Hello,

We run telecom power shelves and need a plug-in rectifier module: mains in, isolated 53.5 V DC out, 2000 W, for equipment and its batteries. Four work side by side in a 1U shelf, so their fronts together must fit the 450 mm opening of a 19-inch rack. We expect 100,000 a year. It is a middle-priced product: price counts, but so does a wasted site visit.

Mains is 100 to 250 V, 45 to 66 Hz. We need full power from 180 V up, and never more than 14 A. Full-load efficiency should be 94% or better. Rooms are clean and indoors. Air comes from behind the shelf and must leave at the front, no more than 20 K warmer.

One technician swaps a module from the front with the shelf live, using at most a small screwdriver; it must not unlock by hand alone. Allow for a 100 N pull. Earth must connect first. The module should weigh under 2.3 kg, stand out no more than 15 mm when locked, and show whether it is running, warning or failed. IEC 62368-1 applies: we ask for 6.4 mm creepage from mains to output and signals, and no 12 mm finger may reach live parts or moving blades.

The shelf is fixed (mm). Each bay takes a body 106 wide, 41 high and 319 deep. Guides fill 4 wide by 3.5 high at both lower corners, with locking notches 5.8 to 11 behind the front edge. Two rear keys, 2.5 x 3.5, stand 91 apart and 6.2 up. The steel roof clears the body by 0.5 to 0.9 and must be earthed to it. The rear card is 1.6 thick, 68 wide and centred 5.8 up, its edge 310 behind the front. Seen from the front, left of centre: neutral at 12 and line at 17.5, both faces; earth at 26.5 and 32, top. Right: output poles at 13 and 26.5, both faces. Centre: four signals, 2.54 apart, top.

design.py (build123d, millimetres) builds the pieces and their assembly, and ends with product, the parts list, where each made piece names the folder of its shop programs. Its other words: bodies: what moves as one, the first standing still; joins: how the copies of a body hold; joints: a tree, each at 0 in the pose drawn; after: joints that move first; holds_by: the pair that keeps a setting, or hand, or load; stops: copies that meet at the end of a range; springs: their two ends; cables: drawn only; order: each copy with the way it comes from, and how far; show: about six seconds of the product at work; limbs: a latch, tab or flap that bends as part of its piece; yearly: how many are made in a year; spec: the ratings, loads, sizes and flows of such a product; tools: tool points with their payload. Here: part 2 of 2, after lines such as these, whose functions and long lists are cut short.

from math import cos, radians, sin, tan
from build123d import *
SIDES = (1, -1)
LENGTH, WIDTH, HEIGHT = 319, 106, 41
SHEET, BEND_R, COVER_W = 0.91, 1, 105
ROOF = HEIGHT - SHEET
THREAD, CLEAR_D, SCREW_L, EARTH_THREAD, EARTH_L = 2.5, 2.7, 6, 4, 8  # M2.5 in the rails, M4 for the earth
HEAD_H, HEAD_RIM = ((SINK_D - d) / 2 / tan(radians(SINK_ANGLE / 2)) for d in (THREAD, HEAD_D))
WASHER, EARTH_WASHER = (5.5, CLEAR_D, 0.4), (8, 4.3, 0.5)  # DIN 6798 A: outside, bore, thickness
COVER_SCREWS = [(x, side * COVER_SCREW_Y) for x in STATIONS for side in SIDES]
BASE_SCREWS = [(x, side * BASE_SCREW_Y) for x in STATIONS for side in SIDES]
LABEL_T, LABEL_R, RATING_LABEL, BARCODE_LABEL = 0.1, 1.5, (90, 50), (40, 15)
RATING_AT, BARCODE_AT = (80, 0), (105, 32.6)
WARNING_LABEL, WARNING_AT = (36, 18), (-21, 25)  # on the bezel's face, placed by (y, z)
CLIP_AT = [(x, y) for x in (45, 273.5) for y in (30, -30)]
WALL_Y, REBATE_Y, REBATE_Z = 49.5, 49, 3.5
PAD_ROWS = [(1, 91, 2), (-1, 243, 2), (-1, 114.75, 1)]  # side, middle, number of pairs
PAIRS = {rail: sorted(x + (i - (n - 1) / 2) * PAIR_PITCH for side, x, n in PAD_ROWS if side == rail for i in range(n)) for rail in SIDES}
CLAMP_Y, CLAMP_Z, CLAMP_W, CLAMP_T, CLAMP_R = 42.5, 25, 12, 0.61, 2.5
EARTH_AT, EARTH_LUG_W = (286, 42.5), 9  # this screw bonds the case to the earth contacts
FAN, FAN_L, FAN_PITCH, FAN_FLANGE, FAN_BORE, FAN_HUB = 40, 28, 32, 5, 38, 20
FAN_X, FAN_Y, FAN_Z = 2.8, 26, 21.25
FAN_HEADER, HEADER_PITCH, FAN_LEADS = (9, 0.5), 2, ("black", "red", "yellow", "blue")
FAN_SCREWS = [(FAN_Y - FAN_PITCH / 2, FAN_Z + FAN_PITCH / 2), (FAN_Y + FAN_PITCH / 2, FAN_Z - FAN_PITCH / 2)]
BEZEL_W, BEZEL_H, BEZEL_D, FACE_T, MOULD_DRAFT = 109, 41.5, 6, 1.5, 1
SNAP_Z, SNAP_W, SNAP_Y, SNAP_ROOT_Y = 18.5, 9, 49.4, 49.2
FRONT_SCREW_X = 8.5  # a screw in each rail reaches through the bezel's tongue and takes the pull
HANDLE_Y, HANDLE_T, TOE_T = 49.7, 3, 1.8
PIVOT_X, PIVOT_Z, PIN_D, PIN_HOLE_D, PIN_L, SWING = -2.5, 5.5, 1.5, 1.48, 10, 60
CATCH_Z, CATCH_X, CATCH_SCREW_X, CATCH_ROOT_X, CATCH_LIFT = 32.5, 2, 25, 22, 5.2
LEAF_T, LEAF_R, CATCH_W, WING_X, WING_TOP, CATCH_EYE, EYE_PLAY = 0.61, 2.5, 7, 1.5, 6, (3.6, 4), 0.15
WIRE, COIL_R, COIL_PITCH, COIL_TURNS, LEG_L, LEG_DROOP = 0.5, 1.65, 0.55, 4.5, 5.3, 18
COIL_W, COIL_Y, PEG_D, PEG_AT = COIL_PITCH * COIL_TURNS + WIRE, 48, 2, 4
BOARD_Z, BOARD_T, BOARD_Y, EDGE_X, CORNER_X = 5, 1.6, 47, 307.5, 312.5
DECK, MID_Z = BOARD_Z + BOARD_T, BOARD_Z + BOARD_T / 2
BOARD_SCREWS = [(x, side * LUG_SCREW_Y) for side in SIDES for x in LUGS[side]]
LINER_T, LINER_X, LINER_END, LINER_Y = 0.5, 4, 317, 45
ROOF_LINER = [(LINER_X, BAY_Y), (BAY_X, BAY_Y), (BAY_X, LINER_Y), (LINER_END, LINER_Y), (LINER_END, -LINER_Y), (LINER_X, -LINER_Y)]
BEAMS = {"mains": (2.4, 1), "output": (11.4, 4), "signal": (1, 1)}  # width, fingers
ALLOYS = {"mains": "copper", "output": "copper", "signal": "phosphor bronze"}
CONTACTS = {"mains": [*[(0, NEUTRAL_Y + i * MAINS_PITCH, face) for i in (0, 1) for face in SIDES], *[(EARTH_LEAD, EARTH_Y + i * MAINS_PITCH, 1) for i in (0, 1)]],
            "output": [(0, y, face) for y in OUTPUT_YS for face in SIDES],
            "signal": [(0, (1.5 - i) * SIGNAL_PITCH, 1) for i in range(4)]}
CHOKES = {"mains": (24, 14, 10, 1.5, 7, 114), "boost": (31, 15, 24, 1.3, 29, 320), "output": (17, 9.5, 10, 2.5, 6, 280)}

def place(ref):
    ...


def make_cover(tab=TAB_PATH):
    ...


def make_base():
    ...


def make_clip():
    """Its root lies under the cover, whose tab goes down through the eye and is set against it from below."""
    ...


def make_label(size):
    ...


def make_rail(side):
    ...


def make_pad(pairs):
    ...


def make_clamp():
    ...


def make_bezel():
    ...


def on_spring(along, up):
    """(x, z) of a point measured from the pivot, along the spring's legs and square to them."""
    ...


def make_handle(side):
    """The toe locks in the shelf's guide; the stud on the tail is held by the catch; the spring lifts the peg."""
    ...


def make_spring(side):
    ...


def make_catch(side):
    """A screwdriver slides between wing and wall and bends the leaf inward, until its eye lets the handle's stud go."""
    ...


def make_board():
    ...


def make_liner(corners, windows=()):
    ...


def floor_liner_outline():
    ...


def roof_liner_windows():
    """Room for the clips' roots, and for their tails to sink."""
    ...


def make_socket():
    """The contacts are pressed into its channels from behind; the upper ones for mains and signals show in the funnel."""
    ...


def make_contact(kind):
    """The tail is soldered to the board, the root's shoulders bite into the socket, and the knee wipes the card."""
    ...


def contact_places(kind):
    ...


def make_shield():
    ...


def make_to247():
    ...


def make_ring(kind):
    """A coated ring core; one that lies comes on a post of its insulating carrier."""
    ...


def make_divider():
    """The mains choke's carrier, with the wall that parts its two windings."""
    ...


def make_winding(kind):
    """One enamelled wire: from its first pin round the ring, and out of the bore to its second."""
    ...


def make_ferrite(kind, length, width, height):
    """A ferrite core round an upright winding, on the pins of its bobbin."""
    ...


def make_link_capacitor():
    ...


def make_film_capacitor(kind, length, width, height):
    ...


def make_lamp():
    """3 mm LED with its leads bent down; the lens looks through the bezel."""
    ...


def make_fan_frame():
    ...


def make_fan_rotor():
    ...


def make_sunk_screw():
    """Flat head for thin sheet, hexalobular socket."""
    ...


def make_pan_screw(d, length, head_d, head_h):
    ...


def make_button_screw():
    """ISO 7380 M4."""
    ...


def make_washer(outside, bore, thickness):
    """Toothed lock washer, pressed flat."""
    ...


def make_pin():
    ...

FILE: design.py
PAIR_AT = [(x, side) for side in SIDES for x in PAIRS[side]]

if __name__ == "__main__":
    clip, long_pad, clamp, washer, pin = make_clip(), make_pad(2), make_clamp(), make_washer(*WASHER), make_pin()
    to247, lamp, can, sunk = make_to247(), make_lamp(), make_link_capacitor(), make_sunk_screw()
    ring, winding = ({kind: make(kind) for kind in CHOKES} for make in (make_ring, make_winding))

    contact, divider = {kind: make_contact(kind) for kind in BEAMS}, make_divider()
    pan, short, long = make_pan_screw(THREAD, SCREW_L, 5, 2.1), make_pan_screw(THREAD, 4, 5, 2.1), make_pan_screw(2.9, 35, 5.5, 2.4)
    assembly = Compound(children=[
        Location() * make_base(),  # Base-1
        Pos(0, 0, SHEET) * make_liner(floor_liner_outline()),  # Floor liner-1
        Pos(0, 0, ROOF - LINER_T) * make_liner(ROOF_LINER, roof_liner_windows()),  # Roof liner-1
        Location() * make_rail(1),  # Mains rail-1
        Location() * make_rail(-1),  # Output rail-1
        Location() * make_cover(),  # Cover-1
        *[Pos(x, y, HEIGHT) * clip for x, y in CLIP_AT],  # Earthing clip
        Pos(*RATING_AT, HEIGHT) * make_label(RATING_LABEL),  # Rating label-1
        Pos(*BARCODE_AT, HEIGHT) * make_label(BARCODE_LABEL),  # Barcode label-1
        Plane((-BEZEL_D, *WARNING_AT), (0, -1, 0), (-1, 0, 0)).location * make_label(WARNING_LABEL),  # Warning label-1
        *[Pos(x, y, HEIGHT) * sunk for x, y in COVER_SCREWS],  # Cover screw
        *[Location((x, y, 0), (180, 0, 0)) * sunk for x, y in BASE_SCREWS],  # Base screw
        Pos(0, 0, BOARD_Z) * make_board(),  # Main board-1
        Location((*EARTH_AT, BOARD_Z), (180, 0, 0)) * make_washer(*EARTH_WASHER),  # Earth washer-1
        Location((*EARTH_AT, BOARD_Z - EARTH_WASHER[2]), (180, 0, 0)) * make_button_screw(),  # Earth screw-1
        *[Location((*at, BOARD_Z), (180, 0, 0)) * pan for at in BOARD_SCREWS],  # Board screw
        Pos(EDGE_X, 0, 0) * make_socket(),  # Socket housing-1
        *[at * contact["mains"] for at in contact_places("mains")],  # Mains contact
        *[at * contact["output"] for at in contact_places("output")],  # Output contact
        *[at * contact["signal"] for at in contact_places("signal")],  # Signal contact
        place("SH1") * make_shield(),  # Output shield-1
        place("T1") * make_ferrite("transformer", 46, 31, 29),  # Transformer-1
        place("L5") * make_ferrite("resonant", 27, 20, 25),  # Resonant inductor-1
        place("L6") * ring["output"],  # Output choke-1
        place("L6") * winding["output"],  # Output winding-1
        *[place(ref) * ring["mains"] for ref in ("L1", "L2")],  # Mains choke
        *[place(ref) * divider for ref in ("L1", "L2")],  # Choke divider
        *[place(ref) * Rot(0, 0, turn) * winding["mains"] for ref in ("L1", "L2") for turn in (0, 180)],  # Mains winding
        *[place(ref) * ring["boost"] for ref in ("L3", "L4")],  # Boost choke
        *[place(ref) * winding["boost"] for ref in ("L3", "L4")],  # Boost winding
        *[place(ref) * can for ref in ("C1", "C2", "C5")],  # Link capacitor
        place("C3") * make_film_capacitor("bus", 8, 13, 21),  # Bus capacitor-1
        place("C4") * make_film_capacitor("filter", 11, 7.5, 21),  # Filter capacitor-1
        place("D3") * lamp,  # Green lamp-1
        place("D4") * lamp,  # Yellow lamp-1
        place("D5") * lamp,  # Red lamp-1
        *[place(ref) * to247 for ref in ("Q1", "Q2")],  # Boost MOSFET
        *[place(ref) * to247 for ref in ("D1", "D2")],  # Boost diode
        *[place(ref) * to247 for ref in ("Q3", "Q4")],  # Bridge MOSFET
        *[place(ref) * to247 for ref in ("Q5", "Q6")],  # Rectifier MOSFET
        *[place(ref) * to247 for ref in ("Q7", "Q8")],  # ORing MOSFET
        *[Location((x, side * WALL_Y, 0), (0, 0, 90 - 90 * side)) * long_pad for side, x, _ in PAD_ROWS[:2]],  # Long thermal pad
        Location((PAD_ROWS[2][1], -WALL_Y, 0), (0, 0, 180)) * make_pad(1),  # Thermal pad-1
        *[Location((x, side * CLAMP_Y, CLAMP_Z), (0, 0, 90 - 90 * side)) * clamp for x, side in PAIR_AT],  # Spring clamp
        *[Location((x, side * (CLAMP_Y - CLAMP_T), CLAMP_Z), (90 * side, 0, 0)) * pan for x, side in PAIR_AT],  # Clamp screw
        Pos(0, WALL_Y, CATCH_Z) * make_catch(1),  # Left catch-1
        Pos(0, -WALL_Y, CATCH_Z) * make_catch(-1),  # Right catch-1
        *[Location((CATCH_SCREW_X, side * (WALL_Y - LEAF_T), CATCH_Z), (90 * side, 0, 0)) * washer for side in SIDES],  # Catch washer
        *[Location((CATCH_SCREW_X, side * (WALL_Y - LEAF_T - WASHER[2]), CATCH_Z), (90 * side, 0, 0)) * short for side in SIDES],  # Catch screw
        Location() * make_bezel(),  # Bezel-1
        Location() * make_handle(1),  # Left handle-1
        Location() * make_handle(-1),  # Right handle-1
        Location((PIVOT_X, COIL_Y, PIVOT_Z), (0, LEG_DROOP, 0)) * make_spring(1),  # Left spring-1
        Location((PIVOT_X, -COIL_Y, PIVOT_Z), (0, LEG_DROOP, 0)) * make_spring(-1),  # Right spring-1
        *[Location((PIVOT_X, side * (BEZEL_W / 2 - 0.05), PIVOT_Z), (90 * side, 0, 0)) * pin for side in SIDES],  # Handle pin
        Pos(FAN_X, FAN_Y, FAN_Z) * make_fan_frame(),  # Fan frame-1
        Pos(FAN_X, FAN_Y, FAN_Z) * make_fan_rotor(),  # Fan rotor-1

        *[Location((FAN_X + FAN_L, y, z), (0, 90, 0)) * long for y, z in FAN_SCREWS],  # Fan screw
        *[Location((FRONT_SCREW_X, side * WIDTH / 2, SNAP_Z), (-90 * side, 0, 0)) * sunk for side in SIDES],  # Front screw
    ])


def made(folder, material, finish, **more):
    return {"folder": folder, "material": material, "finish": finish, **more}


def bought(name, finish, material, grams):
    return {"bought": name, "finish": finish, "material": material, "grams": grams}


def copies(piece, *numbers):
    return [f"{piece}-{n}" for n in numbers]


def put(names, way, travel=40):
    return {"put": names if isinstance(names, list) else [names], "from": way, "travel": travel}


UP, DOWN, FRONT, BACK = [0, 0, 1], [0, 0, -1], [-1, 0, 0], [1, 0, 0]
SUNK_SCREW = {**bought("countersunk hexalobular screw for thin sheet M2.5x6, 120 degree head", "zinc steel", "steel", 0.25),
              "threads": [{"male": True, "d": THREAD, "pitch": 0.45, "from": [0, 0, -HEAD_H], "to": [0, 0, -SCREW_L]}]}
FAN_UNIT = "fan 40 x 28 12 V 4.7 W 21.5 CFM 450 Pa"
MAINS_CHOKE, BOOST_CHOKE, OUTPUT_CHOKE = ("common-mode choke 2 x 1.5 mH 13 A, loss 1.5 W", "toroidal choke 220 uH 13 A, loss 5 W", "toroidal choke 1 uH 40 A, loss 1 W")

HEAVY = ["Transformer-1", "Resonant inductor-1", *copies("Link capacitor", 1, 2, 3)]
CARRIERS = ["Output choke-1", *copies("Choke divider", 1, 2), *copies("Boost choke", 1, 2)]
ON_BOARD = [*HEAVY, "Output winding-1", *copies("Mains winding", 1, 2, 3, 4), *copies("Boost winding", 1, 2),
            "Bus capacitor-1", "Filter capacitor-1", "Green lamp-1", "Yellow lamp-1", "Red lamp-1"]
IN_SOCKET = [f"{kind.title()} contact-{n + 1}" for kind, places in CONTACTS.items() for n in range(len(places))]
ON_RAIL = {1: [*copies("Boost MOSFET", 1, 2), *copies("Boost diode", 1, 2)],
           -1: [*copies("Bridge MOSFET", 1, 2), *copies("Rectifier MOSFET", 1, 2), *copies("ORing MOSFET", 1, 2)]}
# side, hand, rail, number of its pin, front screw, catch screw and washer, numbers of its clamps
HALVES = [(1, "left", "Mains rail-1", 1, (1, 2)), (-1, "right", "Output rail-1", 2, (3, 4, 5))]
PADS = {1: ["Long thermal pad-1"], -1: ["Long thermal pad-2", "Thermal pad-1"]}
HANDLE, CATCH, SPRING = ({1: f"Left {piece}-1", -1: f"Right {piece}-1"} for piece in ("handle", "catch", "spring"))


def leg_tip(side, end):
    x, z = on_spring(LEG_L, end * COIL_R)
    return [x, side * (COIL_Y + end * (COIL_W - WIRE) / 2), z]


product = {
    "name": "48 V 2000 W telecom rectifier module",
    "yearly": 100000,
    "pieces": {
        "Base": made("base", "galvanised steel DX51D", "zinc steel"),
        "Cover": made("cover", "galvanised steel DX51D", "zinc steel", set=True),
        "Mains rail": made("mains_rail", "aluminium A380", "aluminium"),
        "Output rail": made("output_rail", "aluminium A380", "aluminium"),
        "Floor liner": made("floor_liner", "PC V0", "black plastic"),
        "Roof liner": made("roof_liner", "PC V0", "black plastic"),
        "Earthing clip": made("earthing_clip", "stainless spring steel 301", "stainless steel", flexible=True),
        "Rating label": made("rating_label", "PET", "white plastic"),
        "Barcode label": made("barcode_label", "PET", "white plastic"),
        # Printed with the signs for a hot surface and for protective gloves
        "Warning label": made("warning_label", "PET", "yellow plastic"),
        "Main board": made("main_board", "FR4", "green plastic"),
        "Socket housing": made("socket_housing", "PBT-GF30 V0", "black plastic"),
        **{f"{kind.title()} contact": made(f"{kind}_contact", alloy, "gold", flexible=True) for kind, alloy in ALLOYS.items()},
        "Output shield": made("output_shield", "brass C260", "brass"),
        # The pads are ceramic-filled, 3 W/mK, 4 kV, self-adhesive
        "Thermal pad": made("thermal_pad", "silicone", "grey rubber"),
        "Long thermal pad": made("long_thermal_pad", "silicone", "grey rubber"),
        "Spring clamp": made("spring_clamp", "stainless spring steel 301", "stainless steel", flexible=True),
        "Left catch": made("left_catch", "stainless spring steel 301", "stainless steel", flexible=True),
        "Right catch": made("right_catch", "stainless spring steel 301", "stainless steel", flexible=True),
        "Bezel": made("bezel", "PC-ABS V0", "black plastic"),
        "Left handle": made("left_handle", "PA6-GF30 V0", "black plastic"),
        "Right handle": made("right_handle", "PA6-GF30 V0", "black plastic"),
        "Left spring": made("left_spring", "stainless spring steel 301", "stainless steel", flexible=True),
        "Right spring": made("right_spring", "stainless spring steel 301", "stainless steel", flexible=True),
        "Cover screw": SUNK_SCREW,
        "Base screw": SUNK_SCREW,
        "Front screw": SUNK_SCREW,
        "Board screw": {"bought": "ISO7045 M2.5x6"},
        "Clamp screw": {"bought": "ISO7045 M2.5x6"},
        "Catch screw": {"bought": "ISO7045 M2.5x4"},
        "Fan screw": {"bought": "TAPPING 2.9x35"},
        "Earth screw": {"bought": "ISO7380 M4x8", "finish": "zinc steel"},
        "Earth washer": bought("toothed lock washer DIN 6798 A4.3", "zinc steel", "spring steel", 0.15),
        "Catch washer": bought("toothed lock washer DIN 6798 A2.7", "zinc steel", "spring steel", 0.05),
        "Handle pin": bought("coiled spring pin ISO 8751 1.5x10", "blackened steel", "spring steel", 0.1),
        "Fan frame": bought(FAN_UNIT, "black plastic", "PBT-GF30", 35),
        "Fan rotor": bought(FAN_UNIT, "black plastic", "PBT-GF30", 18),
        "Transformer": bought("ferrite transformer 15 : 4 + 4, 60 uH, 100 kHz, reinforced insulation, loss 12 W", "dark grey plastic", "ferrite", 210),
        "Resonant inductor": bought("ferrite inductor PQ26 12 uH 13 A, loss 3 W", "dark grey plastic", "ferrite", 60),
        "Output choke": bought(OUTPUT_CHOKE, "#1f6b55 plastic", "iron powder", 14),
        "Output winding": bought(OUTPUT_CHOKE, "#a8452a enamel paint", "enamelled copper", 12),
        "Mains choke": bought(MAINS_CHOKE, "#1f6b55 plastic", "nanocrystalline iron", 15),
        "Choke divider": bought(MAINS_CHOKE, "grey plastic", "PBT-GF30 V0", 2),
        "Mains winding": bought(MAINS_CHOKE, "#a8452a enamel paint", "enamelled copper", 5),
        "Boost choke": bought(BOOST_CHOKE, "#1f6b55 plastic", "high-bias sendust powder of permeability 75", 90),
        "Boost winding": bought(BOOST_CHOKE, "#a8452a enamel paint", "enamelled copper", 24),
        "Link capacitor": bought("snap-in electrolytic capacitor 220 uF 450 V 35 x 25 105 C, loss 1 W", "#4a2a26 plastic", "aluminium", 36),
        "Bus capacitor": bought("film capacitor 4.7 uF 100 V, pitch 10", "grey plastic", "PET", 4),
        "Filter capacitor": bought("film capacitor 3.3 uF 100 V, pitch 5", "grey plastic", "PET", 3),
        "Green lamp": bought("LED 3 mm green, right-angle leads", "green plastic", "epoxy", 0.2),
        "Yellow lamp": bought("LED 3 mm yellow, right-angle leads", "yellow plastic", "epoxy", 0.2),
        "Red lamp": bought("LED 3 mm red, right-angle leads", "red plastic", "epoxy", 0.2),
        "Boost MOSFET": bought("superjunction MOSFET TO-247 650 V 41 mOhm, loss 6 W", "black plastic", "epoxy", 6),
        "Boost diode": bought("SiC diode TO-247 600 V 20 A, loss 4.5 W", "black plastic", "epoxy", 6),
        "Bridge MOSFET": bought("superjunction MOSFET TO-247 650 V 41 mOhm, fast diode, loss 4 W", "black plastic", "epoxy", 6),
        "Rectifier MOSFET": bought("MOSFET TO-247 150 V 2.3 mOhm, loss 4.7 W", "black plastic", "epoxy", 6),
        "ORing MOSFET": bought("MOSFET TO-247 100 V 2 mOhm, loss 1.2 W", "black plastic", "epoxy", 6),
    },
    "bodies": {"case": ["Base-1"], "rotor": ["Fan rotor-1"], "left handle": [HANDLE[1]], "right handle": [HANDLE[-1]]},
    "joins": [
        *[[part, "Main board-1", "solder"] for part in [*ON_BOARD, *IN_SOCKET, "Output shield-1", *ON_RAIL[1], *ON_RAIL[-1]]],
        *[[part, "Main board-1", "glue"] for part in HEAVY + CARRIERS],  # silicone takes shock and shaking off their leads
        *[[contact, "Socket housing-1", "press"] for contact in IN_SOCKET],
        *[["Cover-1", clip, "stake"] for clip in copies("Earthing clip", 1, 2, 3, 4)],
        ["Rating label-1", "Cover-1", "glue"], ["Barcode label-1", "Cover-1", "glue"], ["Warning label-1", "Bezel-1", "glue"],
        ["Floor liner-1", "Base-1", "glue"], ["Roof liner-1", "Cover-1", "glue"],
        *[[pad, rail, "glue"] for side, _, rail, _, _ in HALVES for pad in PADS[side]],
        *[["Bezel-1", rail, "snap"] for _, _, rail, _, _ in HALVES],
        *[[pin, "Bezel-1", "press"] for pin in copies("Handle pin", 1, 2)],
    ],
    "joints": [
        {"name": "fan", "type": "hinge", "on": "case", "moves": "rotor", "at": [FAN_X + FAN_FLANGE, FAN_Y, FAN_Z], "axis": [1, 0, 0]},
        *[{"name": f"{hand} handle", "type": "hinge", "on": "case", "moves": f"{hand} handle", "at": [PIVOT_X, side * (HANDLE_Y + HANDLE_T / 2), PIVOT_Z],
           "axis": [0, -1, 0], "range": [0, SWING], "after": {f"{hand} catch": CATCH_LIFT}, "holds_by": [CATCH[side], HANDLE[side]]}
          for side, hand, *_ in HALVES],
    ],
    "limbs": [{"name": f"{hand} catch", "of": CATCH[side], "box": [[-5, -4, -CATCH_W], [CATCH_ROOT_X, 4, WING_TOP + 1]],
               "at": [CATCH_ROOT_X, side * (WALL_Y - LEAF_T / 2), CATCH_Z], "axis": [0, 0, side], "range": [0, CATCH_LIFT]} for side, hand, *_ in HALVES],
    "stops": [{"joint": f"{hand} handle", "at": SWING, "between": [HANDLE[side], rail]} for side, hand, rail, _, _ in HALVES],
    "springs": [{"copy": SPRING[side], "from": ["case", leg_tip(side, -1)], "to": [f"{hand} handle", leg_tip(side, 1)]} for side, hand, *_ in HALVES],
    # The fan's leads end in a four-way plug on the board's header, which isn't drawn
    "cables": [{"d": 1, "finish": f"{colour} plastic", "through": [
        ["case", [FAN_X + 1 + i, FAN_Y - FAN / 2, FAN_Z], [0, -1, 0]],
        ["case", [FAN_HEADER[0] + (i - 1.5) * HEADER_PITCH, FAN_HEADER[1], DECK + 2], DOWN]]} for i, colour in enumerate(FAN_LEADS)],
    "order": [
        {"put": ["Main board-1"]},
        put([*ON_BOARD, *CARRIERS, *copies("Mains choke", 1, 2)], UP),
        {"group": "socket", "steps": [{"put": ["Socket housing-1"]}, put(IN_SOCKET, FRONT, 15)]},
        put("@socket", BACK, 20),
        # A comb jig holds the packages and their leads in line while the clamps are tightened
        *[step for side, hand, rail, n, pairs in HALVES for step in (
            {"group": f"{hand} sink", "steps": [
                {"put": [rail]},
                *[put(names, [0, -side, 0], 20) for names in (
                    PADS[side], ON_RAIL[side], copies("Spring clamp", *pairs), copies("Clamp screw", *pairs),
                    CATCH[side], f"Catch washer-{n}", f"Catch screw-{n}")]]},
            put(f"@{hand} sink", UP, 45))],
        put("Output shield-1", UP),
        # Shield and semiconductors are soldered after these screws are tight, so that their leads carry no strain
        put("Earth washer-1", DOWN, 15),
        put(["Earth screw-1", *copies("Board screw", *range(1, len(BOARD_SCREWS) + 1))], DOWN, 15),
        {"group": "floor", "steps": [{"put": ["Base-1"]}, put("Floor liner-1", UP, 10)]},
        put("@floor", DOWN, 15),
        put(copies("Base screw", *range(1, 9)), DOWN, 15),
        {"group": "front", "steps": [
            {"put": ["Bezel-1"]},
            put(list(SPRING.values()), BACK, 25),
            *[{"put": [HANDLE[side]], "path": [[10, 0, 0], [0, side * 12, 0]]} for side in SIDES],
            *[put(f"Handle pin-{n}", [0, side, 0], 15) for side, _, _, n, _ in HALVES],
            put(["Fan frame-1", "Fan rotor-1"], BACK, 20),
            put(copies("Fan screw", 1, 2), BACK)]},
        put("@front", FRONT),
        *[put(f"Front screw-{n}", [0, side, 0], 15) for side, _, _, n, _ in HALVES],
        {"group": "lid", "steps": [
            {"put": ["Cover-1"]},
            put(copies("Earthing clip", 1, 2, 3, 4), DOWN, 35),
            put("Roof liner-1", DOWN, 35)]},
        put("@lid", UP),
        put(copies("Cover screw", *range(1, 9)), UP, 15),
        put("Barcode label-1", UP, 10),
        put("Rating label-1", UP, 10),
        put("Warning label-1", FRONT, 10),
    ],
    "show": [
        {"move": {"left catch": CATCH_LIFT, "right catch": CATCH_LIFT}, "seconds": 0.4},
        {"move": {"left handle": SWING, "right handle": SWING}, "seconds": 0.8},
        {"move": {"left handle": 0, "right handle": 0}, "seconds": 1.2},
        {"move": {"left catch": 0, "right catch": 0}, "seconds": 0.3},
        {"light": True, "seconds": 0.5},
        {"move": {"fan": 2160}, "seconds": 3, "steady": True},
    ],
    "spec": {
        "size": [327, BEZEL_W, BEZEL_H], "grams": 1950, "volts": 230, "watts": 2000,
        "mates": [["Fan frame-1", "fan 40"]],
        # Both catches are released and both handles pulled
        "swap": {"pull": FRONT, "grip": HANDLE[1], "release": "left catch", "tools": True},
        "air": {"in": BACK, "watts": 92, "rise": 15},
        "amps": {"Output contact-1": 18.7, "Mains contact-1": 6.25},  # two contacts share each pole
        "live": {part: 400 for part in ["Main board-1", *ON_RAIL[1], *copies("Bridge MOSFET", 1, 2), *copies("Link capacitor", 1, 2, 3)]},
        "loads": [{"on": handle, "newtons": 50, "way": FRONT} for handle in HANDLE.values()],
    },
}
